Our survey, patrol and rescue customers want one aircraft that carries a camera in the morning and a delivery in the afternoon.
We need a design for a remotely flown six-rotor drone (a hexacopter).

1. Volume: 300 a year.
2. Distance between opposite rotor axes: 1,600 mm, to match our launch pads and control settings.
3. Payload: 15 kg. Heavy loads hang from two M6 bolts 186 mm apart under the belly. Cameras and sensors use four M4 screws on a 29 x 56 mm pattern. A load 250 mm deep must clear the ground.
4. Flight time: 75 minutes with a light camera, 30 minutes with the full payload.
5. Mass ready to fly, without payload: 14 kg.
6. Batteries: our fleet's packs, 22.8 V, 25 Ah, 2.6 kg each, 69 x 88 mm and 198 to 207 mm long. Use as many as it needs.
7. If any one rotor stops, it must come down under control with half its payload.
8. It works outdoors in rain and dust, to IP54.
9. A touchdown at 1 m/s with the full payload must do no damage.
10. For transport it comes apart by hand into pieces that each fit a 1,000 x 900 x 600 mm case. A crew in a hurry must not be able to put it together wrongly.
11. The crew must be able to stop all rotors from the ground station, and also at the aircraft, even if the flight computer hangs.
12. Works cost: 6,000 euros without batteries and payload. Where cost and mass pull apart, hold the cost and report the mass.
13. Means: we have a general machine shop, assembly benches and a paint booth. Foundries, composite laminators, plastics moulders, sheet-metal and tube firms, printing bureaus and circuit-board assemblers are all within reach.

# The design

**What has to be lifted**

The aircraft comes out at 16 kg with two packs, so the full load is 31 kg: 304 N, or 51 N a rotor. Peak thrust is estimated at 82 N a rotor; I size the structure for 90 N.

**1. Propellers as large as the spacing allows**

Six axes at a radius of 800 mm stand 800 mm apart. A 28-inch propeller (711 mm) leaves 89 mm between tips. A 32-inch one (813 mm) would overlap its neighbour. A 24-inch one fits, but ideal hover power rises as the diameter falls: 28/24, or 17% more. Six rotors give 6 x 82 = 492 N, 1.6 times the loaded weight. With one stopped and its opposite idling, four give 328 N against 231 N at half payload.

**2. Two packs in series, no gears**

A flat motor of 100 rpm per volt gives 0.095 N m per ampere, so 30 A gives the 2.8 N m peak. Hover needs about 1.7 N m at 3,100 rpm against a 1.9 N m rating. That is too close for an estimate: the winding's heat in its closed bell must be worked out and measured at full load before release. A reducer would add mass. Packs in parallel give 22.8 V and at most 2,280 rpm, too slow to hover loaded. In series they give 45.6 V.

Four packs would stretch loaded flight about 1.6 times, since hover power grows faster than mass. But they add 5.2 kg, cut the loaded thrust ratio to 1.4 and take the aircraft to 21 kg against a target of 14. I stay with two.

**3. A metal skeleton inside a moulded shell**

A carbon shell could carry the arms and keep out rain, but laying up 300 by hand works against the cost limit. A hollow PA6 moulding is cheaper and too soft for the arms: a 48 mm stub with a 2.5 mm wall has at best a quarter of the bending stiffness of a 35 x 1 mm aluminium tube. So I count on the skeleton for the arms, and the hull encloses it.

Six root blocks stand between a 2 mm centre board and a 2.5 mm top ring. A side arm puts 90 N x 0.694 m = 62 N m into its block. The plates' middles are 56 mm apart, so each carries 1.1 kN in its own plane, where thin sheet is stiffest. The ring's 20 mm bars beside the packs also bend in that plane; their stress at the screw holes is still to be calculated.

**4. Arms that plug in**

Fixed arms miss the case. Folding arms need a hinge that carries 45 N m without play, and leads that flex at a wet joint. Instead a 32 mm spigot slides 48 mm into a socket, and an M48 collar draws it home by hand. The fit has 0.04 mm nominal clearance. Power and signal contacts mate in the same move, behind an O-ring.

Couplings of clockwise arms are fitted half a turn round, so an arm of the wrong hand would hang upside down. With one key it would still plug in, and a red front arm would also fit at the side or rear, where it marks the nose wrongly. So each socket has a second key, a 3 mm pin that stands 60, 95, 130 or 165 degrees from the first: one angle for each hand and colour. A wrong arm's spigot meets it 32 mm before home.

The arm is 6061 tube, 35 x 1 mm. At the sleeve's mouth it sees 90 N x 468 mm / 883 mm³ = 48 MPa, and the side spar, of the same tube, 90 N x 684 mm / 883 mm³ = 70 MPa at its block, against a yield near 275. Fatigue at the spar's pin holes isn't worked out yet. Carbon tube of that size would save about 59 g an arm; cost decides for aluminium.

**5. Thrust and heat go through metal, not the pod**

The tube runs on into the pod. A block is bonded and pinned on its end, a 5 mm plate is screwed to the block, and the motor to the plate. The pod is a fairing, so it too can be hollow nylon, and one mould serves all six.

The speed controller hangs under the motor and gives its heat to an aluminium cap. In the hull, six controllers would heat a closed box, and each coupling would need three heavy phase contacts instead of two supply contacts.

Two 6801 bearings carry each rotor. The lower one locates it; the upper one floats on a wave washer.

**6. Legs that bend and spring back**

Each leg is a bowed 7075 tube, 16 x 2 mm, plugged into a cross tube. I estimate the touchdown at 600 N on each cross tube, 300 N a leg. A leg yields at 503 MPa x 275 mm³ / 270 mm = 512 N. A stiff strut would pass the blow to the frame.

**7. Heavy payload hangs from the skeleton**

Two folded brackets are screwed through the belly into 30 mm pillars under the centre board, so the nylon floor is only clamped. Tapped plates at nose and tail take the camera pattern. The nose plate only clamps the hull's floor against a backing plate, so it is for light sensors.

**8. Leads, sensors and the stop**

- Packs feed a distribution board with a 50 A fuse for each arm. There is no main fuse, since one would stop all six rotors at once.
- All six throttle signals pass through one buffer. A latching button under the tail flap, or the radio's kill line, turns it off without the flight controller.
- The button lies inside the ring of propellers, whose gaps are 89 mm, so nobody can reach it while they turn. A stop receiver under the distribution board, over the nylon floor, therefore turns off the same buffer when the crew press a hand-held transmitter, which comes with each aircraft. It obeys only its own coded command, not a lost signal, and holds the buffer off until the packs are unplugged.
- Two satellite antennas on tail masts give place and heading. A compass sits in the left head, so the flap's magnets are set opposite ways up to cancel their fields.
- The radio is screwed to an aluminium belly cover with a heat sink.

**How the pieces are made**

- Hull, pods: rotational moulding, which needs no core; openings and seats are machined afterwards.
- Hatch: formed ASA sheet, trimmed.
- Centre board, ring, tray, motor plates, caps: laser-cut sheet, with no tooling at 300 a year.
- Arms, spars, skids: sawn tube, drilled in jigs. Legs: bent tube.
- Sockets, collars, sleeves, nuts: turned. Spigots, motor bases, bells: turned and milled. Root and motor blocks: milled.
- Leg-to-skid fittings: injection moulded PA6-GF30, 1,200 a year.
- Masts, tail flap, service well: printed resin.
- Bought: propellers, stators, magnets, bearings, connectors, avionics, fasteners.

**Assembly and service**

1. Fit inserts, camera, tail well and masts to the hull.
2. Build the skeleton on the bench with tray and distribution board; lower it in and screw it down from below.
3. Pin in the cross tubes. Slide in each socket with its spar and harness, and mate the plugs through the centre board's window.
4. Fit the flight controller, belly cover and landing gear.
5. Build the arms, plug them in, then fit propellers, packs and hatch.

In service, four thumb screws open the hatch and six screws free the tray. A controller comes down 40 mm on its lead loops, and the belly cover 50 mm.

**Check against the brief**

- Volume: not shown. The processes suit 300 a year, but that means 1,800 pods from one mould; its cycle time and our machine hours must be worked out.
- Rotor axes: met, 1,600 mm.
- Payload 15 kg: thrust and motor heat to be tested. Mounts met, 186 mm and 29 x 56 mm. Ground clearance met, 296 mm under the brackets; the radio's stub antennas hang to 271 mm.
- Flight time: missed. Loaded hover draws at least 75 A, so 25 Ah lasts at most 20 minutes to empty. With a 0.5 kg camera, 29 A or more gives at most 52 minutes. A question for the buyer: do these times serve, or shall I work out an aircraft of more than 21 kg with four packs, a larger hull and stronger motors, for at most 32 minutes loaded, with nothing in reserve, and at most 68 with the camera, still short?
- Mass: missed, 16 kg against 14. Aluminium and nylon are meant to hold the cost, as the brief prefers.
- Packs: met; foam bumpers take 198 to 207 mm between tongues 216 mm apart.
- One rotor stopped: to be tested, and control isn't shown. Hands alternate, so the four working rotors can't steer yaw and tilt separately. The flight controller must give up heading, and that mode must be designed before any flight test. Above about 10 kg of payload I would not count on it.
- IP54: to be tested.
- Touchdown: to be tested; the leg has margin by the sum above if all four share the blow. A landing on one skid must be calculated, and the bonded fittings need a drop test.
- Transport: sizes met. The airframe is about 900 x 797 x 520 mm, and an arm with its propeller turned in line is 905 mm long. Grip on the smooth collars with wet gloves is to be tested.
- Wrong assembly: met for the place of each arm. The second key stops an arm of the wrong hand or colour 32 mm before home, and the collar catches only in the last 11.5 mm. Missed for a loose collar: the contacts meet 8.5 mm before home, so a motor can start while its collar still lacks more than five turns of 1.5 mm. Before release the three signal contacts must be shortened to meet only in the last turn, and the flight controller must refuse a start while any speed controller is silent. Even then the last turn stays open: the collar needs a catch that closes only at home, which isn't in the model yet.
- Stop: from the ground station, to be tested on the bench. At the aircraft, to be tested: the crew there use the hand-held transmitter from outside the rotors, and the button serves only to block a start. Over 30 m a signal of 10 mW (10 dBm) at 868 MHz loses 61 dB and arrives at -51 dBm; the receiver needs -105, which leaves 54 dB for the metal and the payload round it. Before release the range must be tried on all sides with a payload on, and the link tested for safety against a false stop in flight.
- Cost: not costed; every piece must be priced and the total held against 6,000 euros. The moulded shells, shared pod mould, laser-cut plates and aluminium tube serve it.

design.py (build123d, millimetres) builds the pieces and their assembly, and ends with product, the parts list, where each made piece names the folder of its shop programs. Its other words: bodies: what moves as one, the first standing still; joins: how the copies of a body hold; joints: a tree, each at 0 in the pose drawn; holds_by: the pair that keeps a setting, or hand, or load; stops: copies that meet at the end of a range; cables: drawn only; order: each copy with the way it comes from, and how far; show: about six seconds of the product at work; carries: the load of its use; yearly: how many are made in a year; spec: the ratings, loads, sizes and flows of such a product; drives: what moves each axis; tools: tool points with their payload; balances: it walks, flies, swims or balances. Part 1 of 4:

FILE: design.py
"""Six-rotor survey and delivery aircraft. The nose points to -x; heights on the airframe count from the plane of the arms."""

import functools
import math

from build123d import *


# ---- Rotor layout
ARM_Z = 385  # plane of the arms above the floor
ROTOR_R = 800
AZIMUTHS = [150 + 60 * k for k in range(6)]  # motors 1 to 6, from front right over the left side
BLADE_ANGLES = [64, 112, 1, 62, 122, 178]
HANDS = [1, -1, 1, -1, 1, -1]  # 1 turns anticlockwise seen from above
KINDS = [0, 1, 2, 3, 2, 3]  # front right, front left, other anticlockwise and other clockwise arms; no kind enters another's socket
M3_CLEAR, M4_CLEAR, M5_CLEAR = 3.4, 4.5, 5.5
LEAD = 0.5  # lead-in chamfers
PIN_D, PIN_WALL, LOCK_PIN_L, CROSS_PIN_L = 3, 0.6, 6, 12  # spring pins clock and lock the bonded joints
GLUE_PORT = 3  # adhesive is injected here once the tube is home

WALL = 2.5
SEAT_WALL, SEAT_D, SEAT_RUN = 2, 20, 22  # the skeleton stands on seats milled in the floor, gauged from the belly's outside
BELLY, CHINE_R, SHOULDER_R = -66, 9, 10
WATERLINES = [  # z, nose x, tail x, half beam, fullness of the nose and of the tail
    (BELLY, -235, 228, 111, 3.0, 4.8),
    (-45, -240, 233, 124, 3.0, 4.8),
    (-20, -245, 237, 134, 3.1, 4.8),
    (0, -247, 239, 138, 3.1, 4.9),
    (20, -243, 239, 135, 3.1, 5.1),
    (40, -232, 238, 129, 3.1, 5.4),
    (70, -210, 235, 118, 3.1, 5.9),
    (105, -182, 230, 102, 3.1, 6.0),
]
ROOF = [  # x, height of the crown, fall at 100 to either side
    (-270, 21, 5), (-228, 34, 6), (-190, 45, 8), (-155, 55, 11), (-120, 65, 14), (-80, 77, 17), (-30, 89, 21),
    (30, 97, 22), (90, 99, 19), (140, 94, 13), (186, 85, 8), (230, 80, 7), (270, 75, 7),
]
CHIN = ((-243, -24), (-231, -60))  # x and z at two points of the flat round the nose camera
STUB_END, STUB_D, STUB_BORE, STUB_BLEND = 286, 48, 43.5, 11
SIDE_STUB, CORNER_STUB, STUB_KEEL = (100, 60), (170, 51), 22  # radius at which the taper starts, and width there; a side stub is deeper by its keel
DECK_Z, DECK_FRONT, DECK_REAR, FRONT_RAMP, REAR_RAMP = 38, -123, 124, 25, 42  # the ledge that the hatch lies on
OPENING = [(-138, 66), (-108, 106), (-70, 117.5), (100, 117.5), (148, 104), (168, 68)]  # half outline
OPENING_R = 12
BLISTER_Y, BLISTER_R, BLISTER_H, BLISTER_LEAN = 109, 15, 52, 15  # fairings where the legs leave the hull
PORT_HOLE, PORT_PCD, PORT_MESH = 5, 16, (30, 0.3)  # the barometer's static port: seven holes in the belly, behind a mesh
COVER_X, COVER_SIZE, COVER_WINDOW, COVER_T = 180, (74, 144, 12), (54, 121, 4.5), 2  # under the tail bay: length, width, corner
COVER_SEAL, COVER_SEAL_FREE, COVER_SCREW_X, COVER_SCREW_Y, COVER_SCREW_END = 1, 1.5, 20, 66.5, 32  # foam, squeezed a third

HATCH_T = 2
LEDGE_LIFT, RIM_LIFT, GASKET_FREE = -0.6, 1, 2.4  # the hull's ledge and the hatch's rim, from the seam; the foam between them is squeezed a third
SPINE = [(-146, 0, 3, -0.8), (-100, 0, 17, 1.5), (-50, 0, 29, 3), (0, 0, 37, 3.5), (60, 0, 43, 3.5), (130, 0, 46, 3.5)]  # x, y, half width, height
SCOOP = [(-104, 66, 2.5, -0.8), (-70, 69, 4, 1), (-30, 73, 6, 2.6), (10, 76, 8, 4), (50, 78, 9, 5), (90, 79, 9.5, 5.5)]
SPINE_END, SCOOP_END, RIDGE_SLOPE = 108, 62, 35
LATCH_X = (-52, 60)
TAB_T, TAB_SPAN, TAB_D, TAB_TOP_D, TAB_BOND = 1.5, 17, 15, 11, 0.12
LATCH_Z, RIVET_HOLE = 30, 3.1
CAPTIVE_HOLE, CAPTIVE_BODY, CAPTIVE_KNOB, CAPTIVE_REACH = 5.5, (7, 6), (9.5, 7.8), 4  # captive thumb screws: diameter and height of retainer and knob
LATCH_INSERT, COVER_INSERT, LUG_INSERT = (3, 5, 2.9, 8, 8, 7), (3, 5, 3.5, 8, 8, 7), (2, 3.5, 2.7, 6, 5.5, 4.5)  # thread, body, neck length, flange, length, thread depth
INSERT_BOND = 0.1

# ---- Tail deck
WELL_X, WELL_L, WELL_W, WELL_DEPTH, WELL_WALL = 210, 22, 104, 18, 2
COAMING_W, COAMING_H, COAMING_PLAY, COAMING_SWING = 1.5, 1, 0.25, 1.5  # the well's flange, which turns run-off aside, and its room in the flap
DRAIN_D, DRAIN_WALL, DRAIN_L, DRAIN_FALL = 8, 1, 17, 5
PANEL_HOLE, PANEL_Y, PANEL_NOSE, PANEL_BARREL = 12.5, 24, (15, 5), 14  # M12 x 0.75 panel fittings
FLAP_X0, FLAP_X1, FLAP_W, FLAP_T, FLAP_CLIP = 196, 226, 130, 2.5, 8
HINGE_X, HINGE_Y, HINGE_RISE, KNUCKLE_R, KNUCKLE_W, LUG_W, HINGE_PIN = 192.5, 36, 2.2, 2.6, 4, 6, 2
LUG_SCREW_X, FLAP_OPEN = 186.5, 176
MAGNET_D, MAGNET_T, MAGNET_X, MAGNET_Y = 6, 3, 212, 7  # two pairs side by side, set opposite ways up so that their fields cancel at the compass
MAST_X, MAST_Y, MAST_SPIGOT, MAST_BORE = 197, 89, 11.7, 8
STALK = [(-6, -3, 16, 12), (0, -1, 14.5, 11), (6, 2, 12.5, 9.5), (14, 6, 12, 9), (22, 10, 12, 9), (30, 14, 13.5, 10.5), (35, 16, 17, 14)]  # z, rake, half length, half width
MAST_SPLAY = 0.45  # outward lean for each millimetre of rake
HEAD_RAKE, HEAD_Z, HEAD_L, HEAD_W, HEAD_CORNERS, HEAD_H, HEAD_EDGE, HEAD_WALL = 22, 44, 66, 52, (20, 10), 13, 9, 1.8  # corners: front, rear
ANTENNA_SIZE, COMPASS_SIZE, COMPASS_X = (36, 30, 9), (14, 14, 3), 13
CAMERA_Z, CAMERA_D, CAMERA_L, BEZEL_D, BEZEL_T, WINDOW_D = -42, 16, 22, 19, 1.5, 15

FLOOR, SEAT_Z = BELLY + WALL, BELLY + SEAT_WALL
PILLAR_L, PILLAR_D, PILLAR_X, PILLAR_Y = 30, 10, 22, 88
BOARD_Z, BOARD_T, RING_Z, RING_T = SEAT_Z + PILLAR_L, 2, 22, 2.5
BLOCK_W, BLOCK_L, BLOCK_BORE, BLOCK_SCREW, BLOCK_ARCH = 40, 20, 35.25, 16, (22, 10)
SIDE_BLOCK_R, CORNER_BLOCK_R = 106, 150
BLOCK_PIN_X, SPAR_NOTCH = -6, (3.05, 6, 1, 2)  # the notch that finds the block's pin: width, length, flare, length of the flare
RING_BAR, RING_INSIDE = 130, [(108, 17), (114, 26), (114, 50), (104, 76), (90, 83), (20, 96)]  # a padded tongue at each end stops the batteries
BUMPER, BUMPER_FOAM, BUMPER_LEAD = (15, 28, 18), 9, 6  # soft enough for packs of 198 to 207
SADDLE_Y, SADDLE_L, SADDLE_T, SADDLE_TOP_X, SADDLE_FOOT_X = 44, 38, 10, 7, 14.5
CROSS_D, CROSS_WALL, CROSS_L, LOCK_Y, LOCK_ACCESS = 20, 2, 236, 70, 12
LEG_SOCKET = (16.25, 64)  # drilled into each end of a cross tube
SADDLE_BORE = CROSS_D + 0.25
STATION_L, STATION_W, STATION_T, NOSE_STATION_X, BACKING_T = 45, 104, 4, -194, 4
CAGE_T, CAGE_W, CAGE_H, CAGE_L, CAGE_FLANGE, CAGE_Y, CAGE_BEND = 2, 21, 23, 34, 56, 93, 2
BATTERY, PAD_T = (200, 69, 88), 1.5
BATTERY_Y = BATTERY[1] / 2
STRAP_X, STRAP_W, STRAP_T = 46, 20, 1.2
SIDE_WAY, CORNER_WAY = (0, 80), (80, 82)  # grommets that pass the arms' leads with their plugs on
BOARD_WINDOW = [(-80, 38.5), (-58, 38.5), (-58, 62), (58, 62), (58, 38.5), (160, 38.5)]  # half outline; the arms' plugs are reached, and the distribution board lifts out, through it
TRAY_T, TRAY = 2, [(-98, 37), (-112.5, 37), (-112.5, 52), (-61, 52), (-61, 33), (61, 33), (61, 52), (127.5, 52), (127.5, 11), (150, 11)]  # half outline; its waist bares the arms' plugs
TRAY_WINDOWS = [(-77, 0, 24, 54), (75, 0, 20, 54), (18, 0, 64, 40)]  # x, y, length, width
FC_X, FC_SIZE, DAMPER_X, DAMPER_Y, DAMPER_SIZE = -126, (38, 62, 17), 11, 22, (12, 12, 6)
UNIT_SOCKET, SOCKET_PITCH, SOCKET_INSET = (4.5, 9, 4), 11, 6  # keyed sockets in a row along the rear of each unit's top
TAIL_BAY_Y, RADIO_SIZE, RECEIVER_SIZE = 31, (50, 56, 20), (46, 50, 14)
RADIO_SCREW_X, RADIO_TAP, RADIO_PORT_X, RADIO_PORT_Y = 19, 5.5, 15, 17
SMA_D, SMA_PITCH, SMA_L, WHIP = 6.35, 0.7, 9, (9, 45)  # SMA jacks, 1/4-36, and the link's antennas
SINK_SIZE, SINK_BASE, SINK_FINS, SINK_FIN = (50, 50, 10), 2, 10, 1
PAYLOAD_SOCKET_X = -88

# ---- Boards
PCB_T, VOLTS, MOTOR_PEAK_AMPS = 1.6, 45.6, 30
PDB_X0, PDB_X1, PDB_W, PDB_DROP = -64, 165, 74, 4
PDB_HOLES = [(-28, -14), (-28, 14), (94, -22), (94, 22), (144, 0)]  # the last one takes the push of the battery plugs
PDB_ARM_X, PDB_PAD_Y, PDB_PAD_PITCH, PDB_PIN_HOLE = (-40, 0, 40), 29, 7.2, 2.7  # XT60PW outlets along both edges
PDB_SIGNAL_X, PDB_PAYLOAD_Y, PDB_TAIL_Y = 14, 18, 31.5
STOP_X, STOP_SIZE = 10, (34, 20, 5)  # the stop receiver, under the board
XT60_SIZE, XT60_FACE, XT60_NOSE = (15.5, 16, 8.2), 7.4, 8
PLUG_X, PLUG_Y, PLUG_SIZE, PLUG_GRIP, PLUG_PITCH = 148, 20, (33, 14, 18), 22, 17  # a finger's room on both broad faces of each battery plug
CLINCH_D, CLINCH_L, BOARD_HOLE, POST_HOLE = 4.2, 8, 3.2, 7
ESC_D, ESC_GAP, ESC_PIN_HOLE, UPRIGHT_SEAT, UPRIGHT_H = 80, 5, 4.5, 4, 20  # upright plugs: height of the socket's shoulder, and of the mated pair
ESC_INLET, ESC_OUTLET, ESC_SIGNAL_PLUG = (-3.5, -31), (33.5, 0), (-16.5, -28)

TUBE_D, TUBE_WALL = 35, 1
THREAD_D, THREAD_PITCH, NOSE_L = 48, 1.5, 13
SOCKET_LAND, SOCKET_BODY, SOCKET_TAIL = (43.3, 9), (35, 41), (32.75, 60)  # diameter, depth in the stub
SOCKET_BORE, SPIGOT_D, SPIGOT_L, WIRE_BORE, ROOT_BORE = 32, 31.96, 48, 28.5, 27  # H8/f7
FLANGE_D, FLANGE_T, SLEEVE_D, SLEEVE_L, SLEEVE_BORE, SLEEVE_FLOOR = 44, 4, 40, 33, 35.25, 5
SEAL_SEAT, ORING = (34.4, 2.1), (31.5, 1.5)  # in the socket's mouth
BRAKE_GROOVE_D, GROOVE_W, BRAKE_AT, BRAKE_RING = 37.9, 2, 6.2, (37.5, 1.5)  # an O-ring under the collar's neck keeps it from shaking loose
DOWEL_D, DOWEL_L, DOWEL_AT = 4, 8, -4.5  # the key: it enters the spigot's slot 32 before home, the collar catches at 11.5, the contacts at 8.5
KEY_SLOT = (4.05, 38.2, 2, 5)  # width, length, flare, length of the flare
CODE_ANGLES = (60, 95, 130, 165)  # from the first key to the second, for each kind of arm
CODE_PIN_D, CODE_PIN_L, CODE_PIN_SUNK = 3, 6, 1  # the second key: sunk in the socket's land, it ends short of the arm plug
CODE_SLOT = (3.4, 33, 2, 5)  # loose, since the first key does the clocking
SLEEVE_PIN_AT, SPAR_PIN_AT = 9.5, -48
COLLAR_D, COLLAR_L, COLLAR_BACK, COLLAR_NECK, COLLAR_END, COLLAR_LIP, RELIEF = 55, 18, 11.5, 45, 11, 40.3, (48.4, 3.15)
PLUG_RECESS, PLUG_L, PLUG_PEG, CONTACT_L = 16, 24, 20, 9  # the arm plug lies deep in the spigot, which shrouds its pins
INSERT_D, RECEPTACLE_NOSE, RECEPTACLE_FLANGE, RECEPTACLE_BACK = 28.4, (28, 17), (31.5, 2), 14
PLUG_GAP = 0.5  # between plug and receptacle, so that the collar seats the spigot's flange and not the plug
JOINT_R = STUB_END + NOSE_L

# ---- Pods: the tube runs on to the motor's mount, and the pod is a fairing bonded over it
POD_TOP, POD_WALL, POD_EDGE_R, POD_BLEND = 40, 2, 3.5, 11
MOUNT_X, MOUNT_L, MOUNT_W, MOUNT_SCREW_Y, MOUNT_ARCH = -25, 16, 39, 15, (22, 20)  # the block on the tube's end; its arch: width, floor
PLATE_T, PLATE_BOSS, PLATE_ARM, PLATE_PLAY, COUNTERSINK = 5, 46, 7, 0.3, (9, 0.2)  # countersink: the head's diameter, how far it lies under the face
POST_L, POST_R, POST_AF, POST_STUD, POST_TAP = 60, 36, 5.5, 4, 8
SPACER_STUD, SPACER_TAP = 6, 3.5  # of the standoffs that hold the controller on its posts
CAP_SEAL, CAP_SEAL_FREE, ROOF_SEAL, ROOF_SEAL_FREE, ROOF_SEAL_D = 2, 3, 1, 1.5, 87  # foam rings, squeezed a third
PLATE_Z, POD_ROOF = POD_TOP - PLATE_T, POD_TOP - ROOF_SEAL
ESC_Z = PLATE_Z - POST_L - PCB_T
CAP_Z = ESC_Z - ESC_GAP
POD_BOTTOM = CAP_Z + CAP_SEAL
POD_SIDE = [(POD_BOTTOM, 52.3), (-14, 53), (0, 53), (14, 52), (26, 50.4), (48, 46)]  # z, radius
POD_NECKBAND, POD_SHOULDER = (47.3, 29), (50.6, 26.3)  # radius and z at both ends of the step under the motor
NECK_L, NECK_SEAT = 125, 50
NECK = [(24, 40, 24, 23), (50, 31, 22.3, 22.3), (70, 23.8, 20.7, 20.5), (90, 20.3, 19.5, 19.4), (NECK_L, 18.5, 18.5, 18.5)]  # from the motor: half width, rise, drop
POD_MOUTH, CAP_D, CAP_T, PHASE_HOLE, PHASE_R = 82, 89, 1, 10, 31
THERMAL_PAD, VENT_HOLE, VENT_PATCH = (30, 44), 2, (8, 0.3)

# ---- Motors; heights count from the top of the pod
BASE_D, BASE_T, BASE_WEB, BASE_RIM = 88, 4, 1.5, 1.5
EAR_D, EAR_REACH, EAR_BLEND = 14, 48, 6.5  # four ears on the rim
HUB_D, HUB_H, MOTOR_PCD, PILOT_D, PILOT_H, POST_D, POST_H = 44, 8, 36, 26, 2, 25.95, 26.5
BEARING, BEARING_INNER, BEARING_STEP, BEARING_SEAT, BEARING_SLIP = (12, 21, 5), 14.9, 19, 20.99, 21.01  # 6801: the lower one in an M7 seat, the upper one free in an H7 seat
WAVE_WASHER_OD, WAVE_WASHER_ID, WAVE_WASHER_T, WAVE_WASHER_HIGH = 20.6, 17.6, 0.3, 1.2  # under the upper outer ring; drawn at its working height, 2 when free
STATOR_D, STATOR_H, SLOTS, YOKE_D, TOOTH_W, COIL_W, COIL_OVER = 86, 10, 36, (57, 63), 2.6, 5.2, 2.5
POLES, MAGNET_RING, MAGNET_W, MAGNET_Z = 42, (87, 91.4, 93.9), 5.4, (7, 19)
BELL_D, BELL_BORE, BELL_LOW, BELL_EDGE, BELL_CONE, BELL_HUB, BELL_TOP, BELL_WALL = 96, 94, 5, 23, 30, 34, 37, 1.7
SPACER_T, SPACER_D, SPACER_BORE = 1, 15, 12.1
FLUTES, FLUTE_D, FLUTE_DEPTH, FLUTE_SPAN, FLUTE_START = 30, 5, 0.45, (23, 45), 3
SHAFT_SEAT, SHAFT_HEAD, SHAFT_PILOT, SHAFT_TAP, SHAFT_HOLLOW = 12.03, (15, 2), (9.98, 7), 12, (7, 24)

# ---- Propellers: bought carbon pairs, 28 x 9.2 inch
PROP_HUB_D, PROP_HUB_T, PROP_BORE, PROP_PCD, PROP_SKEW, DISC_D, DISC_T, EDGE_LAND = 35, 10, 10, 23, 25, 35, 2, 0.5  # skew: from the screws' cross to the blade line
BLADE = [  # radius, leading edge, trailing edge, pitch angle, height of the mid chord, thickness
    (0, 20, -20, 0, 0, 5.2),
    (18, 20, -20, 4, 0, 5.1),
    (40, 20, -22, 15, -0.5, 5),
    (70, 27, -30, 21, -1.5, 4.7),
    (105, 28, -36, 18.5, -1.5, 4.4),
    (160, 26, -34, 13, 0, 4),
    (230, 23, -27, 9.2, 1.5, 3.1),
    (305, 18, -20, 7, 3, 2.2),
    (337, 12, -16, 6.3, 3.6, 1.6),
    (355.5, -3, -14, 6, 3.4, 1.1),
]
FOIL = [(0, 0), (0.005, 0.55), (0.15, 1.35), (0.45, 1.25), (0.8, 0.5), (1, 0)]  # control points: along the chord, share of the half thickness
OVAL = [(0, 0), (0.01, 0.7), (0.25, 1.15), (0.75, 1.15), (0.99, 0.7), (1, 0)]
CAMBER = 0.035

# A leg yields at 510 N, 6.7 times its share of the loaded aircraft; the four spring back from a touchdown at 1.5 m/s.
LEG_D, LEG_WALL, LEG_LEAN, LEG_TOE_IN = 16, 2, 5, 6
LEG_FOOT, LEG_SEAT, LEG_BOW, LEG_KNEE, LEG_TOP = 42, 10.5, (328, 66), (132, 18), 60  # arcs: radius, degrees
LEG_INSERT, LOCK_HOLE = (11.75, 22), 6.6  # diameter and length; the hole lets the screw stand plumb in a leaning leg
TRACK, TEE_X, SKID_L = 776, 143, 900
SKID_D, SKID_WALL, SKID_MID, TIP_D, TIP_WALL, TIP_IN, SKID_PIN, SKID_PIN_D = 16, 0.85, 374, 14, 1, 22, 7, 2
FERRULE_L, FERRULE_BORE, FERRULE_GROOVE, CAP_HEAD = 19, 8, (15, 2), 2
TEE_H, TEE_TOP, TEE_FOOT, TEE_SOLE = 27, 20, (30, 21), 1.5
SKID_NUT = (14.1, 14)  # a barrel nut in the skid takes the screw of each T-fitting: diameter, length


def sin(degrees):
    return math.sin(math.radians(degrees))


def cos(degrees):
    return math.cos(math.radians(degrees))


def tan(degrees):
    return math.tan(math.radians(degrees))


def circle_of(radius, count, start=0):
    return [(radius * cos(start + 360 * k / count), radius * sin(start + 360 * k / count)) for k in range(count)]


def four(x, y):
    return [(x, y), (-x, y), (-x, -y), (x, -y)]


def both_sides(half):
    """A whole outline from its half on +y."""
    return [*half, *((x, -y) for x, y in reversed(half))]


def four_quarters(quarter):
    """A whole outline from its quarter between +x and +y."""
    return both_sides([*quarter, *((-x, y) for x, y in reversed(quarter))])


def between(rows, at):
    """The row at a place between the given ones, on a smooth curve that never overshoots them."""
    k = min(max(sum(row[0] <= at for row in rows) - 1, 0), len(rows) - 2)
    a, b = rows[k], rows[k + 1]
    step = b[0] - a[0]
    t = (at - a[0]) / step

    def rate(i, c):
        low, high = rows[max(i - 1, 0)], rows[min(i + 1, len(rows) - 1)]
        turning = 0 < i < len(rows) - 1 and (rows[i][c] - low[c]) * (high[c] - rows[i][c]) <= 0
        return 0 if turning else (high[c] - low[c]) / (high[0] - low[0])

    return [(1 + 2 * t) * (1 - t) ** 2 * a[c] + t * (1 - t) ** 2 * step * rate(k, c) + t * t * (3 - 2 * t) * b[c] + t * t * (t - 1) * step * rate(k + 1, c) for c in range(1, len(a))]


def is_side(azimuth):
    return azimuth % 180 == 90


def block_radius(azimuth):
    return SIDE_BLOCK_R if is_side(azimuth) else CORNER_BLOCK_R


def on_arm(azimuth, radius, across=0):
    return (radius * cos(azimuth) - across * sin(azimuth), radius * sin(azimuth) + across * cos(azimuth))


UP = (Align.CENTER, Align.CENTER, Align.MIN)
DOWN = (Align.CENTER, Align.CENTER, Align.MAX)
LEG_RISE = LEG_FOOT * cos(LEG_TOE_IN) + LEG_BOW[0] * (sin(LEG_TOE_IN + LEG_BOW[1]) - sin(LEG_TOE_IN)) + LEG_KNEE[0] * (1 - cos(LEG_KNEE[1]))
LEG_REACH = LEG_FOOT * sin(LEG_TOE_IN) + LEG_BOW[0] * (cos(LEG_TOE_IN) - cos(LEG_TOE_IN + LEG_BOW[1])) + LEG_KNEE[0] * sin(LEG_KNEE[1]) + LEG_TOP
CROSS_X = TEE_X - LEG_RISE * sin(LEG_LEAN)
CROSS_Z = SKID_D / 2 + LEG_RISE * cos(LEG_LEAN) - ARM_Z
LOCK_FROM_END = LOCK_Y - (TRACK / 2 - LEG_REACH)
BLOCK_SCREWS = [on_arm(az, block_radius(az), side * BLOCK_SCREW) for az in AZIMUTHS for side in (-1, 1)]
STATION_HOLES = four(SADDLE_FOOT_X, SADDLE_Y)
POST_HOLES = circle_of(POST_R, 4, 45)
MOTOR_HOLES = circle_of(MOTOR_PCD / 2, 4, 45)
MOUNT_HOLES = [(MOUNT_X, side * MOUNT_SCREW_Y) for side in (-1, 1)]
PROP_HOLES = circle_of(PROP_PCD / 2, 4)
COVER_HOLES = [(COVER_X + x, y) for x, y in (*four(COVER_SCREW_X, COVER_SCREW_Y), (-COVER_SCREW_END, 0), (COVER_SCREW_END, 0))]
BELL_CEILING = POST_H + SPACER_T


# ================================================================ Hull and hatch


def flank_point(turn, z):
    nose, tail, beam, nose_power, tail_power = between(WATERLINES, z)
    length, power = (tail, tail_power) if cos(turn) > 0 else (-nose, nose_power)
    reach = (abs(cos(turn)) ** power + abs(sin(turn)) ** power) ** (-1 / power)
    return Vector(length * reach * cos(turn), beam * reach * sin(turn), z)


def flank_normal(turn, z):
    along = flank_point(turn + 0.1, z) - flank_point(turn - 0.1, z)
    return along.cross(flank_point(turn, z + 0.1) - flank_point(turn, z - 0.1)).normalized()


def waterline(z, inset):
    points = []
    for turn in range(0, 360, 9):
        normal = flank_normal(turn, z)
        level = Vector(normal.X, normal.Y, 0)
        points.append(flank_point(turn, z) - level * (inset / level.length**2))
    return Wire([Edge.make_spline(points, periodic=True, parameters=list(range(len(points) + 1)))])


def flanks(inset):
    """The sides of the hull, lofted up through its waterlines."""
    low, high = BELLY + inset, WATERLINES[-1][0]
    return Solid.make_loft([waterline(low + (high - low) * k / 12, inset) for k in range(13)])


def roof_z(x, y, inset=0):
    def height(x, y):
        crown, fall = between(ROOF, x)
        return crown - fall * (y / 100) ** 2

    return height(x, y) - inset * math.hypot(1, height(x + 0.5, y) - height(x - 0.5, y), height(x, y + 0.5) - height(x, y - 0.5))


@functools.cache
def above_roof(inset):
    """All that lies over the crowned roof."""
    sections = []
    for x in range(ROOF[0][0], ROOF[-1][0] + 1, 30):
        arch = [Vector(x, y, roof_z(x, y, inset)) for y in range(-160, 161, 40)]
        frame = [arch[-1], Vector(x, 160, 140), Vector(x, -160, 140), arch[0]]
        sections.append(Wire([Edge.make_spline(arch, parameters=list(range(len(arch)))), *(Edge.make_line(a, b) for a, b in zip(frame, frame[1:]))]))
    return Solid.make_loft(sections)


@functools.cache
def canopy(inset):
    """The body between belly and roof, from which hull, hatch and gasket are cut."""
    with BuildPart() as form:
        add(flanks(inset))
        add(above_roof(inset), mode=Mode.SUBTRACT)
        faces = form.faces().sort_by(Axis.Z)
        fillet(faces[-1].edges(), SHOULDER_R - inset)
        fillet(form.faces().filter_by(Plane.XY)[0].edges(), CHINE_R - inset)
    return form.part


def seam_line(lift):
    """The hatch's seam from the side: down the front ramp, along the ledge, up the rear ramp."""
    front, rear, z = DECK_FRONT + lift * tan(FRONT_RAMP / 2), DECK_REAR - lift * tan(REAR_RAMP / 2), DECK_Z + lift
    return [(front - 60, z + 60 * tan(FRONT_RAMP)), (front, z), (rear, z), (rear + 80, z + 80 * tan(REAR_RAMP))]


def above_seam(lift):
    line = seam_line(lift)
    with BuildPart() as wedge:
        with BuildSketch(Plane.XZ):
            Polygon(*line, (line[-1][0], 150), (line[0][0], 150), align=None)
        extrude(amount=170, both=True)
    return wedge.part


def corner_stub(azimuth, inset):
    start, diameter = CORNER_STUB
    seat = Plane((*on_arm(azimuth, start), 0), x_dir=(*on_arm(azimuth, 0, sin(60)), -cos(60)), z_dir=(*on_arm(azimuth, 1), 0))
    return Solid.make_cone(diameter / 2 - inset, STUB_D / 2 - inset, STUB_END - inset - start, seat)


def side_stub(azimuth, inset):
    """Round at the collar, it deepens into a keel at its root."""
    (root, across), end, sections = SIDE_STUB, STUB_END - inset, []
    for share in (1, 0.5, 0):
        width, keel = STUB_D + share * (across - STUB_D), share**2 * STUB_KEEL
        seat = Plane((*on_arm(azimuth, end + share * (root - end)), -keel / 2), x_dir=(0, 0, 1), z_dir=(*on_arm(azimuth, 1), 0))
        sections.append(Wire([Edge.make_ellipse((width + keel) / 2 - inset, width / 2 - inset, seat, start, start + 180) for start in (0, 180)]))
    return Solid.make_loft(sections)


def blister(x, y, inset):
    """A drop-shaped fairing that runs up into the flank."""
    radius = BLISTER_R - inset
    with BuildPart() as drop:
        with BuildSketch(Plane.XZ) as section:
            with BuildLine():
                Polyline((0, -radius), (radius + 1.5, -radius), (radius - 7, BLISTER_H), (0, BLISTER_H), close=True)
            make_face()
            fillet(section.vertices().sort_by(Axis.X)[-1], radius - 3)
        revolve(axis=Axis.Z)
    return Pos(x, y, CROSS_Z + 2) * Rot(0, 0, -math.copysign(90, y)) * Rot(0, -BLISTER_LEAN, 0) * drop.part


def chin_plane(inset=0):
    (x0, z0), (x1, z1) = CHIN
    origin = (x0 + (x1 - x0) * (CAMERA_Z - z0) / (z1 - z0), 0, CAMERA_Z)
    return Plane(origin, x_dir=(0, 1, 0), z_dir=(z1 - z0, 0, x0 - x1)).offset(-inset)


def latch_planes():
    """At each latch screw: the plane that the tab lies on, x up the flank and z outward."""
    planes = []
    for x in LATCH_X:
        turn = min((k / 10 for k in range(600, 1200)), key=lambda t: abs(flank_point(t, DECK_Z).X - x))
        for way in (turn, -turn):
            normal, touch = flank_normal(way, DECK_Z), flank_point(way, DECK_Z)
            uphill = (Vector(0, 0, 1) - normal * normal.Z).normalized()
            planes.append(Plane(touch + uphill * ((LATCH_Z - DECK_Z) / uphill.Z), x_dir=uphill, z_dir=normal))
    return planes


@functools.cache
def hull_form(inset):
    """The closed moulding: its outside at inset 0, its room at inset WALL."""
    with BuildPart() as form:
        add(canopy(inset))
        add([(side_stub if is_side(azimuth) else corner_stub)(azimuth, inset) for azimuth in AZIMUTHS])
        fillet(form.edges(Select.NEW), STUB_BLEND + inset)
        add([blister(x, y, inset) for x, y in four(CROSS_X, BLISTER_Y)])
        with Locations(chin_plane(inset)):
            Box(130, 70, 20, align=UP, mode=Mode.SUBTRACT)
        add(above_seam(LEDGE_LIFT - inset), mode=Mode.SUBTRACT)
    return form.part


def drain_plane():
    """At the drain's inner end, in the well's rear wall; z points out through the tail."""
    return Plane((WELL_X + WELL_L / 2 - WELL_WALL, 0, roof_z(WELL_X, 0) - WELL_DEPTH + DRAIN_D / 2 - DRAIN_WALL), x_dir=(0, 1, 0), z_dir=(cos(DRAIN_FALL), 0, -sin(DRAIN_FALL)))


def hull_holes():
    """Every drilled hole: mouth, direction, diameter, depth."""
    up, down = Vector(0, 0, 1), Vector(0, 0, -1)
    belly = [((x + centre, y), M4_CLEAR) for centre in (NOSE_STATION_X, -CROSS_X, CROSS_X) for x, y in STATION_HOLES]
    belly += [(spot, M4_CLEAR) for spot in four(PILLAR_X, PILLAR_Y)] + [(spot, LOCK_ACCESS) for spot in four(CROSS_X, LOCK_Y)] + [((PAYLOAD_SOCKET_X, 0), PANEL_HOLE)]
    belly += [(spot, PORT_HOLE) for spot in ((0, 0), *circle_of(PORT_PCD / 2, 6))] + [(spot, COVER_INSERT[1] + INSERT_BOND) for spot in COVER_HOLES]
    holes = [(Vector(*spot, BELLY - 1), up, d, 6) for spot, d in belly]
    holes += [(Vector(*on_arm(az, STUB_END + 1), 0), Vector(*on_arm(az, -1), 0), STUB_BORE, SOCKET_LAND[1] + (7 if is_side(az) else 2)) for az in AZIMUTHS]
    holes += [(Vector(x, y, CROSS_Z), Vector(0, -y, 0).normalized(), CROSS_D + 0.25, 42) for x, y in four(CROSS_X, BLISTER_Y + BLISTER_R + 5)]
    holes += [(chin_plane(-1).origin, -chin_plane().z_dir, CAMERA_D + 0.25, 6)]
    holes += [(seat.offset(1).origin, -seat.z_dir, LATCH_INSERT[1] + INSERT_BOND, 6) for seat in latch_planes()]
    holes += [(Vector(MAST_X, y, roof_z(MAST_X, y) + 3), down, MAST_SPIGOT + 0.3, 9) for y in (-MAST_Y, MAST_Y)]
    holes += [(Vector(LUG_SCREW_X, y, roof_z(LUG_SCREW_X, y) + 1), down, LUG_INSERT[1] + INSERT_BOND, 6) for y in (-HINGE_Y, HINGE_Y)]
    holes += [(drain_plane().offset(DRAIN_L + 2).origin, -drain_plane().z_dir, DRAIN_D + 0.2, 8)]
    return holes


def drills(holes):
    return [Solid.make_cylinder(d / 2, depth, Plane(mouth, z_dir=way)) for mouth, way, d, depth in holes]


def opening_sketch():
    with BuildSketch() as outline:
        Polygon(*reversed(both_sides(OPENING)), align=None)
        fillet(outline.vertices(), OPENING_R)
    return outline.sketch


def well_sketch(grow):
    with BuildSketch() as outline:
        with Locations((WELL_X, 0)):
            RectangleRounded(WELL_L + 2 * grow, WELL_W + 2 * grow, 5 + grow)
    return outline.sketch


def cover_sketch(size):
    with BuildSketch() as outline:
        with Locations((COVER_X, 0)):
            RectangleRounded(*size)
    return outline.sketch


def make_hull():
    with BuildPart() as hull:
        add(hull_form(0))
        add(hull_form(WALL), mode=Mode.SUBTRACT)
        extrude(Pos(0, 0, DECK_Z - 2 * WALL) * opening_sketch(), amount=80, dir=(0, 0, 1), mode=Mode.SUBTRACT)
        extrude(Pos(0, 0, roof_z(WELL_X, 0) - 10) * well_sketch(0.2), amount=20, mode=Mode.SUBTRACT)
        extrude(Pos(0, 0, BELLY) * cover_sketch(COVER_WINDOW), amount=2 * WALL, mode=Mode.SUBTRACT)
        with BuildSketch(Plane.XY.offset(SEAT_Z)):
            with Locations(*four(CROSS_X, SADDLE_Y)):
                SlotCenterToCenter(SEAT_RUN, SEAT_D)
            with Locations(*four(PILLAR_X, PILLAR_Y)):
                Circle(SEAT_D / 2)
        extrude(amount=WALL, mode=Mode.SUBTRACT)
        add(drills(hull_holes()), mode=Mode.SUBTRACT)
    return hull.part


RADIO_SCREWS = [(COVER_X + end * RADIO_SCREW_X, TAIL_BAY_Y) for end in (-1, 1)]
RADIO_PORTS = [(COVER_X + end * RADIO_PORT_X, TAIL_BAY_Y + RADIO_PORT_Y) for end in (-1, 1)]


def make_belly_cover():
    """Carries the radio and the receiver, gives their heat to the rotors' wash, and drops with them for service"""
    with BuildPart() as cover:
        with BuildSketch():
            add(cover_sketch(COVER_SIZE))
            for spots, diameter in ((COVER_HOLES + RADIO_SCREWS, M3_CLEAR), (RADIO_PORTS, SMA_D + 0.35)):
                with Locations(*spots):
                    Circle(diameter / 2, mode=Mode.SUBTRACT)
        extrude(amount=COVER_T)
    return cover.part


def make_cover_seal():
    """At its free thickness; the cover stops on the inserts' noses"""
    with BuildPart() as seal:
        with BuildSketch():
            add(cover_sketch(COVER_SIZE))
            add(cover_sketch(COVER_WINDOW), mode=Mode.SUBTRACT)
            with Locations(*COVER_HOLES):
                Circle(COVER_INSERT[1] / 2 + INSERT_BOND, mode=Mode.SUBTRACT)
        extrude(amount=COVER_SEAL_FREE)
    return seal.part


def ridge(rows, end, side, inset):
    """A raised band with sloping sides that grows out of the roof and ends in a step."""
    sections, sunk = [], 7
    for k in range(9):
        x = rows[0][0] + (rows[-1][0] - rows[0][0]) * k / 8
        middle, half, rise = between(rows, x)
        half -= inset * tan(RIDGE_SLOPE / 2)
        spots = [(-half - sunk / tan(RIDGE_SLOPE), sunk), (-half, 0), (0, 0), (half, 0), (half + sunk / tan(RIDGE_SLOPE), sunk)]
        a, b, c, d, e = (Vector(x, side * middle + y, roof_z(x, side * middle + y, inset - rise + drop)) for y, drop in spots)
        sections.append(Wire([Edge.make_line(a, b), Edge.make_spline([b, c, d], parameters=[0, 1, 2]), Edge.make_line(d, e), Edge.make_line(e, a)]))
    middle, _, rise = between(rows, end)
    step = Plane((end, side * middle, roof_z(end, middle, -rise)), z_dir=(sin(RIDGE_SLOPE + 10), 0, cos(RIDGE_SLOPE + 10))).offset(-inset)
    return Solid.make_loft(sections).split(step, Keep.BOTTOM)


@functools.cache
def hatch_form(inset):
    with BuildPart() as form:
        add(canopy(inset))
        add(ridge(SPINE, SPINE_END, 0, inset))
        for side in (-1, 1):
            add(ridge(SCOOP, SCOOP_END, side, inset))
    return form.part


def hatch_holes():
    return [(seat.from_local_coords((TAB_SPAN, 0, 1)), -seat.z_dir, RIVET_HOLE, 6) for seat in latch_planes()]


def make_hatch():
    with BuildPart() as hatch:
        add(hatch_form(0))
        add(above_seam(RIM_LIFT), mode=Mode.INTERSECT)
        add(hatch_form(HATCH_T), mode=Mode.SUBTRACT)
        add(drills(hatch_holes()), mode=Mode.SUBTRACT)
    return hatch.part


def make_gasket():
    """Foam tape all round the ledge, at its free thickness"""
    with BuildPart() as gasket:
        add(above_seam(LEDGE_LIFT))
        add(above_seam(LEDGE_LIFT + GASKET_FREE), mode=Mode.SUBTRACT)
        add(canopy(0.3), mode=Mode.INTERSECT)
        extrude(opening_sketch(), amount=120, dir=(0, 0, 1), mode=Mode.SUBTRACT)
    return gasket.part


def make_latch_tab():
    """Riveted to the hatch once that lies on the hull and the screw is in its insert."""
    with BuildPart() as tab:
        with BuildSketch():
            Circle(TAB_D / 2)
            with Locations((TAB_SPAN, 0)):
                Circle(TAB_TOP_D / 2)
            Rectangle(TAB_SPAN, 7, align=(Align.MIN, Align.CENTER))
            Circle(CAPTIVE_HOLE / 2, mode=Mode.SUBTRACT)
            with Locations((TAB_SPAN, 0)):
                Circle(RIVET_HOLE / 2, mode=Mode.SUBTRACT)
        extrude(amount=TAB_T)
    return tab.part


# ================================================================ Tail deck

HINGE_Z = roof_z(HINGE_X, 0) + HINGE_RISE
WELL_FLOOR = roof_z(WELL_X, 0) - WELL_DEPTH
MAGNET_SPOTS = [(MAGNET_X, side * MAGNET_Y) for side in (-1, 1)]
MAGNET_FACE = roof_z(MAGNET_X, MAGNET_Y) - 3  # where the flap's magnets meet the well's
LUG_SEAT = roof_z(LUG_SCREW_X, HINGE_Y) + 1.8


def make_service_well():
    """A drained tub that hangs by its coaming in the tail deck, for the arming button and the service socket"""
    with BuildPart() as coaming:
        extrude(Pos(0, 0, WELL_FLOOR) * well_sketch(COAMING_W), amount=WELL_DEPTH + 8)
        add(above_roof(-0.05), mode=Mode.INTERSECT)
    with BuildPart() as well:
        extrude(Pos(0, 0, WELL_FLOOR - WELL_WALL) * well_sketch(0), amount=WELL_DEPTH + 8)
        add(coaming.part)
        extrude(Pos(0, 0, WELL_FLOOR) * well_sketch(-WELL_WALL), amount=WELL_DEPTH + 8, mode=Mode.SUBTRACT)
        add(above_roof(-COAMING_H), mode=Mode.SUBTRACT)
        with Locations(*((*spot, MAGNET_FACE - 0.2) for spot in MAGNET_SPOTS)):
            Cylinder(MAGNET_D / 2 + WELL_WALL, MAGNET_FACE - 0.2 - WELL_FLOOR, align=DOWN)
            Cylinder(MAGNET_D / 2 + 0.2, MAGNET_T, align=DOWN, mode=Mode.SUBTRACT)
        with Locations((WELL_X, PANEL_Y, WELL_FLOOR), (WELL_X, -PANEL_Y, WELL_FLOOR)):
            Cylinder(PANEL_HOLE / 2, 3 * WELL_WALL, mode=Mode.SUBTRACT)
        with Locations(drain_plane().offset(-LEAD)):
            Cylinder(DRAIN_D / 2 + 0.1, 2 * WELL_WALL, align=UP, mode=Mode.SUBTRACT)
    return well.part


def make_drain():
    return tube(DRAIN_D, DRAIN_WALL, DRAIN_L)


def make_tail_flap():
    with BuildPart() as groove:  # over the well's coaming
        extrude(Pos(0, 0, WELL_FLOOR) * well_sketch(COAMING_W + COAMING_PLAY), amount=2 * WELL_DEPTH)
        extrude(Pos(0, 0, WELL_FLOOR) * well_sketch(-WELL_WALL - COAMING_PLAY), amount=2 * WELL_DEPTH, mode=Mode.SUBTRACT)
        add(above_roof(-COAMING_H - COAMING_PLAY), mode=Mode.SUBTRACT)
    with BuildPart() as flap:
        with BuildSketch(Plane.XY.offset(WELL_FLOOR)) as plan:
            with Locations(((FLAP_X0 + FLAP_X1) / 2, 0)):
                Rectangle(FLAP_X1 - FLAP_X0, FLAP_W)
            chamfer(plan.vertices(), FLAP_CLIP)
            fillet(plan.vertices(), 3)
        extrude(amount=2 * WELL_DEPTH)
        add(above_roof(-0.02), mode=Mode.INTERSECT)
        add(above_roof(-FLAP_T), mode=Mode.SUBTRACT)
        root = (FLAP_X0 + 4, roof_z(FLAP_X0 + 4, HINGE_Y - LUG_W) + 1.6)
        for y in (side * HINGE_Y + way * (LUG_W + KNUCKLE_W + 0.6) / 2 for side in (-1, 1) for way in (-1, 1)):
            with BuildSketch(Plane.XZ.offset(-y)):
                with Locations((HINGE_X, HINGE_Z)):
                    Circle(KNUCKLE_R)
                Polygon((HINGE_X, HINGE_Z - KNUCKLE_R + 0.4), (root[0], root[1] - 1.2), (root[0], root[1] + 1), (HINGE_X + 1, HINGE_Z + KNUCKLE_R - 0.4), align=None)
                with Locations((HINGE_X, HINGE_Z)):
                    Circle(HINGE_PIN / 2 + 0.15, mode=Mode.SUBTRACT)
            extrude(amount=KNUCKLE_W / 2, both=True)
        with Locations(*((*spot, MAGNET_FACE) for spot in MAGNET_SPOTS)):
            Cylinder(MAGNET_D / 2 + WELL_WALL, 4.5, align=UP)
            Cylinder(MAGNET_D / 2 + 0.2, MAGNET_T, align=UP, mode=Mode.SUBTRACT)
        with Locations((0, 0), (-COAMING_SWING, 0)):
            add(groove.part, mode=Mode.SUBTRACT)
    return flap.part


@functools.cache
def make_right_lug():
    """About the hinge pin; its sole follows the deck."""
    front, back = LUG_SCREW_X - HINGE_X - 3, KNUCKLE_R
    with BuildPart() as lug:
        with BuildSketch(Plane.XZ):
            Circle(KNUCKLE_R)
            Polygon((front, -2 * KNUCKLE_R), (back, -2 * KNUCKLE_R), (back, 0), (-KNUCKLE_R, 0), (-KNUCKLE_R - 0.6, LUG_SEAT - HINGE_Z), (front, LUG_SEAT - HINGE_Z), align=None)
            Circle(HINGE_PIN / 2 + 0.15, mode=Mode.SUBTRACT)
        extrude(amount=LUG_W / 2, both=True)
        add(Pos(-HINGE_X, -HINGE_Y, -HINGE_Z) * above_roof(0), mode=Mode.INTERSECT)
        with Locations((LUG_SCREW_X - HINGE_X, 0)):
            Cylinder(1.2, 4 * KNUCKLE_R, mode=Mode.SUBTRACT)
    return lug.part


def make_left_lug():
    with BuildPart() as lug:
        add(make_right_lug())
        mirror(about=Plane.XZ, mode=Mode.REPLACE)
    return lug.part


def head_sketch(inset):
    """Round in front, square behind."""
    with BuildSketch() as plan:
        Rectangle(HEAD_L - 2 * inset, HEAD_W - 2 * inset)
        for end, corner in zip((0, -1), HEAD_CORNERS):
            fillet(plan.vertices().group_by(Axis.X)[end], corner - inset)
    return plan.sketch


def head_half(inset, lower):
    """Half of an antenna's head, from its parting at z = 0."""
    with BuildPart() as half:
        extrude(head_sketch(inset), amount=(inset - HEAD_H) if lower else (HEAD_H - inset))
        fillet(half.edges().group_by(Axis.Z)[0 if lower else -1], HEAD_EDGE - inset)
    return half.part


MAST_Z = roof_z(MAST_X, MAST_Y)
HEAD_AT = Vector(HEAD_RAKE, HEAD_RAKE * MAST_SPLAY, HEAD_Z)
HEAD_FLOOR = HEAD_WALL - HEAD_H
ANTENNA_LIFT = 6  # the element stands on two rails, over its leads


@functools.cache
def make_right_mast():
    """A raked hollow stalk that carries the lower half of the head; about its foot on the deck."""
    with BuildPart() as mast:
        for z, rake, length, width in STALK:
            with BuildSketch(Plane.XY.offset(z)):
                with Locations((rake, rake * MAST_SPLAY)):
                    Ellipse(length, width)
        loft()
        add(Pos(-MAST_X, -MAST_Y, -MAST_Z) * canopy(0), mode=Mode.SUBTRACT)
        with Locations((0, 0, 2)):
            Cylinder(MAST_SPIGOT / 2, WALL + 4, align=DOWN)
        add(Pos(HEAD_AT) * head_half(0, True))
        add(Pos(HEAD_AT) * head_half(HEAD_WALL, True), mode=Mode.SUBTRACT)
        with Locations(HEAD_AT + (0, 0, HEAD_FLOOR - 0.5)):
            with GridLocations(0, ANTENNA_SIZE[1] - 3, 1, 2):
                Box(ANTENNA_SIZE[0], 2, ANTENNA_LIFT + 0.5, align=UP)
        for z, rake in ((-WALL - 3, 0), (2, 0), (HEAD_Z + HEAD_FLOOR + 1, STALK[-1][1])):
            with BuildSketch(Plane.XY.offset(z)):
                with Locations((rake, rake * MAST_SPLAY)):
                    Circle(MAST_BORE / 2)
        loft(ruled=True, mode=Mode.SUBTRACT)
    return mast.part


def make_left_mast():
    with BuildPart() as mast:
        add(make_right_mast())
        mirror(about=Plane.XZ, mode=Mode.REPLACE)
    return mast.part


def make_radome():
    lip = HEAD_WALL + 0.25
    with BuildPart() as radome:
        add(head_half(0, False))
        extrude(head_sketch(lip), amount=-2)
        add(head_half(lip + 1.2, False), mode=Mode.SUBTRACT)
        extrude(head_sketch(lip + 1.2), amount=-2, mode=Mode.SUBTRACT)
    return radome.part


# ================================================================ Pods and propellers


def neck_section(distance, inset):
    half, rise, drop = (size - inset for size in between(NECK, distance))
    points = [Vector(-distance, half * sin(turn), -(drop if cos(turn) > 0 else rise) * cos(turn)) for turn in range(0, 360, 15)]
    return Wire([Edge.make_spline(points, periodic=True, parameters=list(range(len(points) + 1)))])


def pod_crown(inset):
    """Turns the pod's top down to the band under the motor, with a step."""
    (band, foot), (shoulder, ledge) = POD_NECKBAND, POD_SHOULDER
    ease = inset * tan(math.degrees(math.atan2(shoulder - band, foot - ledge)) / 2)
    far, roof = 2 * NECK_L, POD_ROOF - inset
    with BuildPart() as crown:
        with BuildSketch(Plane.XZ) as section:
            Polygon((0, -far), (far, -far), (far, ledge - inset), (shoulder - ease, ledge - inset), (band - inset, foot - ease), (band - inset, roof), (0, roof), align=None)
            low, high = section.vertices().group_by(Axis.X)[1].sort_by(Axis.Y)
            fillet(high, POD_EDGE_R - inset)
            fillet(low, POD_EDGE_R + inset)
        revolve(axis=Axis.Z)
    return crown.part


@functools.cache
def pod_form(inset):
    """The closed moulding about the motor's axis, its neck flaring from -x: the outside at inset 0, the room at inset POD_WALL."""
    low, high, root, end = POD_BOTTOM + inset, POD_SIDE[-1][0], NECK[0][0], NECK_L - inset
    side = [(between(POD_SIDE, z)[0] - inset, z) for z in (low + (high - low) * k / 12 for k in range(13))]
    with BuildPart() as form:
        with BuildSketch(Plane.XZ) as section:
            with BuildLine():
                Spline(*side)
                Polyline(side[-1], (0, high), (0, low), side[0])
            make_face()
            fillet(section.vertices().sort_by(Axis.X)[-1], POD_EDGE_R - inset)
        revolve(axis=Axis.Z)
        add(Solid.make_loft([neck_section(root + (end - root) * k / 10, inset) for k in range(11)]))
        fillet([edge for edge in form.edges(Select.NEW) if edge.center().X < -root], POD_BLEND + inset)
        add(pod_crown(inset), mode=Mode.INTERSECT)
    return form.part


def neck_bore():
    """The tube's seat: mouth, direction, diameter, depth."""
    return Vector(-NECK_L - 1, 0, 0), Vector(1, 0, 0), SLEEVE_BORE, NECK_SEAT


def make_pod():
    """It bears no load: foam rings seal it against the motor above and the cap below."""
    with BuildPart() as pod:
        add(pod_form(0))
        add(pod_form(POD_WALL), mode=Mode.SUBTRACT)
        with Locations((0, 0, POD_BOTTOM), (0, 0, POD_ROOF)):
            Cylinder(POD_MOUTH / 2, 3 * POD_WALL, mode=Mode.SUBTRACT)
        add(drills([neck_bore()]), mode=Mode.SUBTRACT)
    return pod.part


def blade_curves(x, hand):
    """Control points of the back and of the face of the blade at x, both from +y to -y."""
    lead, trail, pitch, height, thickness = between(BLADE, abs(x))
    share = min(abs(x) / BLADE[2][0], 1)
    share *= share * (3 - 2 * share)
    way = hand if x >= 0 else -hand
    curves = []
    for side in (1, -1):
        points = []
        for (s0, t0), (s1, t1) in zip(OVAL, FOIL):
            s, t = s0 + (s1 - s0) * share, t0 + (t1 - t0) * share
            z = height + (lead - trail) * ((0.5 - s) * tan(pitch) + share * CAMBER * 4 * s * (1 - s))
            points.append(Vector(x, way * (lead + (trail - lead) * s), z + side * (EDGE_LAND + t * (thickness - EDGE_LAND)) / 2))
        curves.append(points[::way])
    return curves


def blade_outline(x, hand):
    back, face = blade_curves(x, hand)
    return [back, [back[-1], face[-1]], face[::-1], [face[0], back[0]]]

def outline_face(curves):
    return Face(Wire([Edge.make_bezier(*curve) if len(curve) > 2 else Edge.make_line(*curve) for curve in curves]))


def from_tip_to_tip(outline):
    """A fair skin through the blade's rows; outline(x) gives a section as the control points of its curves."""
    tip, patches = BLADE[-1][0], []
    stations = [*(-row[0] for row in BLADE[:0:-1]), *(row[0] for row in BLADE)]

    def handle(x, reach):
        low, high = max(x - 1, -tip), min(x + 1, tip)
        return [[p + (b - a) * (reach / (high - low)) for p, a, b in zip(*curves)] for curves in zip(outline(x), outline(low), outline(high))]

    for a, b in zip(stations, stations[1:]):
        patches += [Face.make_bezier_surface(list(rows)) for rows in zip(outline(a), handle(a, (b - a) / 3), handle(b, (a - b) / 3), outline(b))]
    return Solid(Shell([*patches, outline_face(outline(-tip)), outline_face(outline(tip))]))


def propeller(hand):
    with BuildPart() as prop:
        add(from_tip_to_tip(lambda x: blade_outline(x, hand)))
        Cylinder(PROP_HUB_D / 2, PROP_HUB_T)
        Cylinder(PROP_BORE / 2, 2 * PROP_HUB_T, mode=Mode.SUBTRACT)
        with PolarLocations(PROP_PCD / 2, 4, -hand * PROP_SKEW):
            Cylinder(M3_CLEAR / 2, 2 * PROP_HUB_T, mode=Mode.SUBTRACT)
    return prop.part


def make_anticlockwise_propeller():
    return propeller(1)


def make_clockwise_propeller():
    return propeller(-1)


def make_clamp_disc():
    with BuildPart() as disc:
        with BuildSketch():
            Circle(DISC_D / 2)
            with Locations(*PROP_HOLES):
                Circle(M3_CLEAR / 2, mode=Mode.SUBTRACT)
        extrude(amount=DISC_T)
    return disc.part


MOUNT_TAP, MOUNT_DRILL = 8.5, 10.5


def make_motor_block():
    """Bonded and pinned on the arm tube's end, which lies along x; the motor plate is screwed on its two legs"""
    with BuildPart() as block:
        with BuildSketch(Plane.YZ):
            Circle(MOUNT_W / 2)
            Rectangle(MOUNT_W, PLATE_Z, align=(Align.CENTER, Align.MIN))
            with Locations((0, PLATE_Z)):
                RectangleRounded(MOUNT_ARCH[0], 2 * (PLATE_Z - MOUNT_ARCH[1]), 5, mode=Mode.SUBTRACT)
            Circle(SLEEVE_BORE / 2, mode=Mode.SUBTRACT)
        extrude(amount=MOUNT_L / 2, both=True)
        chamfer(block.faces().sort_by(Axis.X)[0].inner_wires()[0].edges(), LEAD)
        Cylinder(PIN_D / 2, MOUNT_W, align=DOWN, mode=Mode.SUBTRACT)
        with Locations((0, 0, PLATE_Z)), GridLocations(0, 2 * MOUNT_SCREW_Y, 1, 2):
            add(tapped_hole(4, 3.3, MOUNT_TAP, MOUNT_DRILL), mode=Mode.SUBTRACT)
    return block.part


COUNTERSINK_D = COUNTERSINK[0] + 2 * COUNTERSINK[1]


def make_motor_plate():
    """The motor's seat, metal to metal: it leads thrust and heat into the arm tube, and carries the controller's posts"""
    tongue = MOUNT_L / 2 - MOUNT_X
    with BuildPart() as plate:
        with BuildSketch():
            Circle(PLATE_BOSS / 2)
            with Locations((-tongue / 2, 0)):
                RectangleRounded(tongue, MOUNT_W + 4, 4)
            for angle in (45, -45):
                SlotCenterToCenter(2 * POST_R, PLATE_ARM, rotation=angle)
            Circle((PILOT_D + PLATE_PLAY) / 2, mode=Mode.SUBTRACT)
            for spots, diameter in ((MOTOR_HOLES + MOUNT_HOLES, M4_CLEAR), (POST_HOLES, 3)):
                with Locations(*spots):
                    Circle(diameter / 2, mode=Mode.SUBTRACT)
        extrude(amount=PLATE_T)
        with Locations(*((*spot, PLATE_T) for spot in MOUNT_HOLES)):
            Cone(0, COUNTERSINK_D / 2, COUNTERSINK_D / 2, align=DOWN, mode=Mode.SUBTRACT)
    return plate.part


def make_pod_cap():
    """Closes the pod and cools the controller; it breathes through the small hole, behind a membrane"""
    with BuildPart() as cap:
        with BuildSketch():
            Circle(CAP_D / 2)
            with Locations(*POST_HOLES):
                Circle(M3_CLEAR / 2, mode=Mode.SUBTRACT)
            with Locations((-POST_R, 0)):
                Circle(VENT_HOLE / 2, mode=Mode.SUBTRACT)
        extrude(amount=CAP_T)
    return cap.part


ESC_POWER_PADS = [(ESC_INLET[0] + k * PDB_PAD_PITCH / 2, ESC_INLET[1]) for k in (-1, 1)]  # plus, minus
ESC_PHASE_PADS = [(ESC_OUTLET[0], ESC_OUTLET[1] + k * PDB_PAD_PITCH) for k in (1, 0, -1)]


def make_speed_controller():
    with BuildPart() as board:
        with BuildSketch():
            Circle(ESC_D / 2)
            with Locations(*POST_HOLES):
                Circle(BOARD_HOLE / 2, mode=Mode.SUBTRACT)
            with Locations(*ESC_POWER_PADS, *ESC_PHASE_PADS):
                Circle(ESC_PIN_HOLE / 2, mode=Mode.SUBTRACT)
        extrude(amount=PCB_T)
    return board.part


# ================================================================ Motors: profiles are (radius, z)

SEAT_R, SLIP_R, SPRING_FLOOR = BEARING_SEAT / 2, BEARING_SLIP / 2, POST_H - BEARING[2] - WAVE_WASHER_HIGH
BASE_OUTSIDE = [(POST_D / 2 - LEAD, POST_H), (POST_D / 2, POST_H - LEAD), (POST_D / 2, HUB_H), (HUB_D / 2, HUB_H), (HUB_D / 2, BASE_T), (EAR_REACH + 0.5, BASE_T)]
BASE_UNDERSIDE = [(PILOT_D / 2 - LEAD, -PILOT_H), (PILOT_D / 2, LEAD - PILOT_H), (PILOT_D / 2, 0), (EAR_REACH + 0.5, 0)]
BASE_UPPER_SEAT = [(SLIP_R + 0.3, POST_H), (SLIP_R, POST_H - 0.3), (SLIP_R, SPRING_FLOOR), (BEARING_STEP / 2, SPRING_FLOOR)]
BASE_LOWER_SEAT = [(SEAT_R + 0.3, -PILOT_H), (SEAT_R, 0.3 - PILOT_H), (SEAT_R, BEARING[2] - PILOT_H), (BEARING_STEP / 2, BEARING[2] - PILOT_H)]
BASE_POCKET = (HUB_D / 2 + 1, BASE_D / 2 - BASE_RIM)


def base_rim():
    with BuildSketch() as rim:
        Circle(BASE_D / 2)
        with PolarLocations(EAR_REACH - EAR_D / 2, 4):
            Circle(EAR_D / 2)
        fillet([corner for corner in rim.vertices() if min(abs(corner.X), abs(corner.Y)) > 1], EAR_BLEND)
    return rim.sketch


def make_motor_base():
    """The lower bearing locates the rotor and takes the thrust; the upper one floats on a wave washer, which preloads both."""
    with BuildPart() as base:
        with BuildSketch(Plane.XZ):
            Polygon(*BASE_UNDERSIDE, *reversed(BASE_OUTSIDE), *BASE_UPPER_SEAT, *reversed(BASE_LOWER_SEAT), align=None)
        revolve(axis=Axis.Z)
        extrude(base_rim(), amount=POST_H, both=True, mode=Mode.INTERSECT)
        with BuildSketch(Plane.XY.offset(BASE_WEB)):
            Circle(BASE_POCKET[1])
            Circle(BASE_POCKET[0], mode=Mode.SUBTRACT)
        extrude(amount=BASE_T, mode=Mode.SUBTRACT)
        with Locations(*MOTOR_HOLES):
            Cylinder(4 / 2, 3 * HUB_H, mode=Mode.SUBTRACT)
        with Locations((PHASE_R, 0)):
            Cylinder(PHASE_HOLE / 2, 3 * BASE_T, mode=Mode.SUBTRACT)
    return base.part


BELL_OUTSIDE = [(BELL_HUB / 2 - LEAD, BELL_TOP), (BELL_HUB / 2, BELL_TOP - LEAD), (BELL_HUB / 2, BELL_CONE), (BELL_D / 2, BELL_EDGE), (BELL_D / 2, BELL_LOW)]
BELL_INSIDE = [(BELL_BORE / 2 + 0.3, BELL_LOW), (BELL_BORE / 2, BELL_LOW + 0.3), (BELL_BORE / 2, MAGNET_Z[1]), (BELL_BORE / 2 - 1, MAGNET_Z[1]), (BELL_BORE / 2 - 1, BELL_EDGE + 0.4 - BELL_WALL), (BELL_HUB / 2 + 3, BELL_CEILING), (BEARING[0] / 2, BELL_CEILING)]
BELL_RECESS = [(SHAFT_HEAD[0] / 2 + 0.1, BELL_TOP), (SHAFT_HEAD[0] / 2 + 0.1, BELL_TOP - SHAFT_HEAD[1]), (BEARING[0] / 2 + 0.3, BELL_TOP - SHAFT_HEAD[1]), (BEARING[0] / 2, BELL_TOP - SHAFT_HEAD[1] - 0.3)]
BELL_SLOPE = math.degrees(math.atan2(BELL_CONE - BELL_EDGE, (BELL_D - BELL_HUB) / 2))
FLUTE_PATH = [(r, BELL_CONE - (r - BELL_HUB / 2) * tan(BELL_SLOPE) + (FLUTE_D / 2 - FLUTE_DEPTH) / cos(BELL_SLOPE)) for r in FLUTE_SPAN]  # the centre of its round
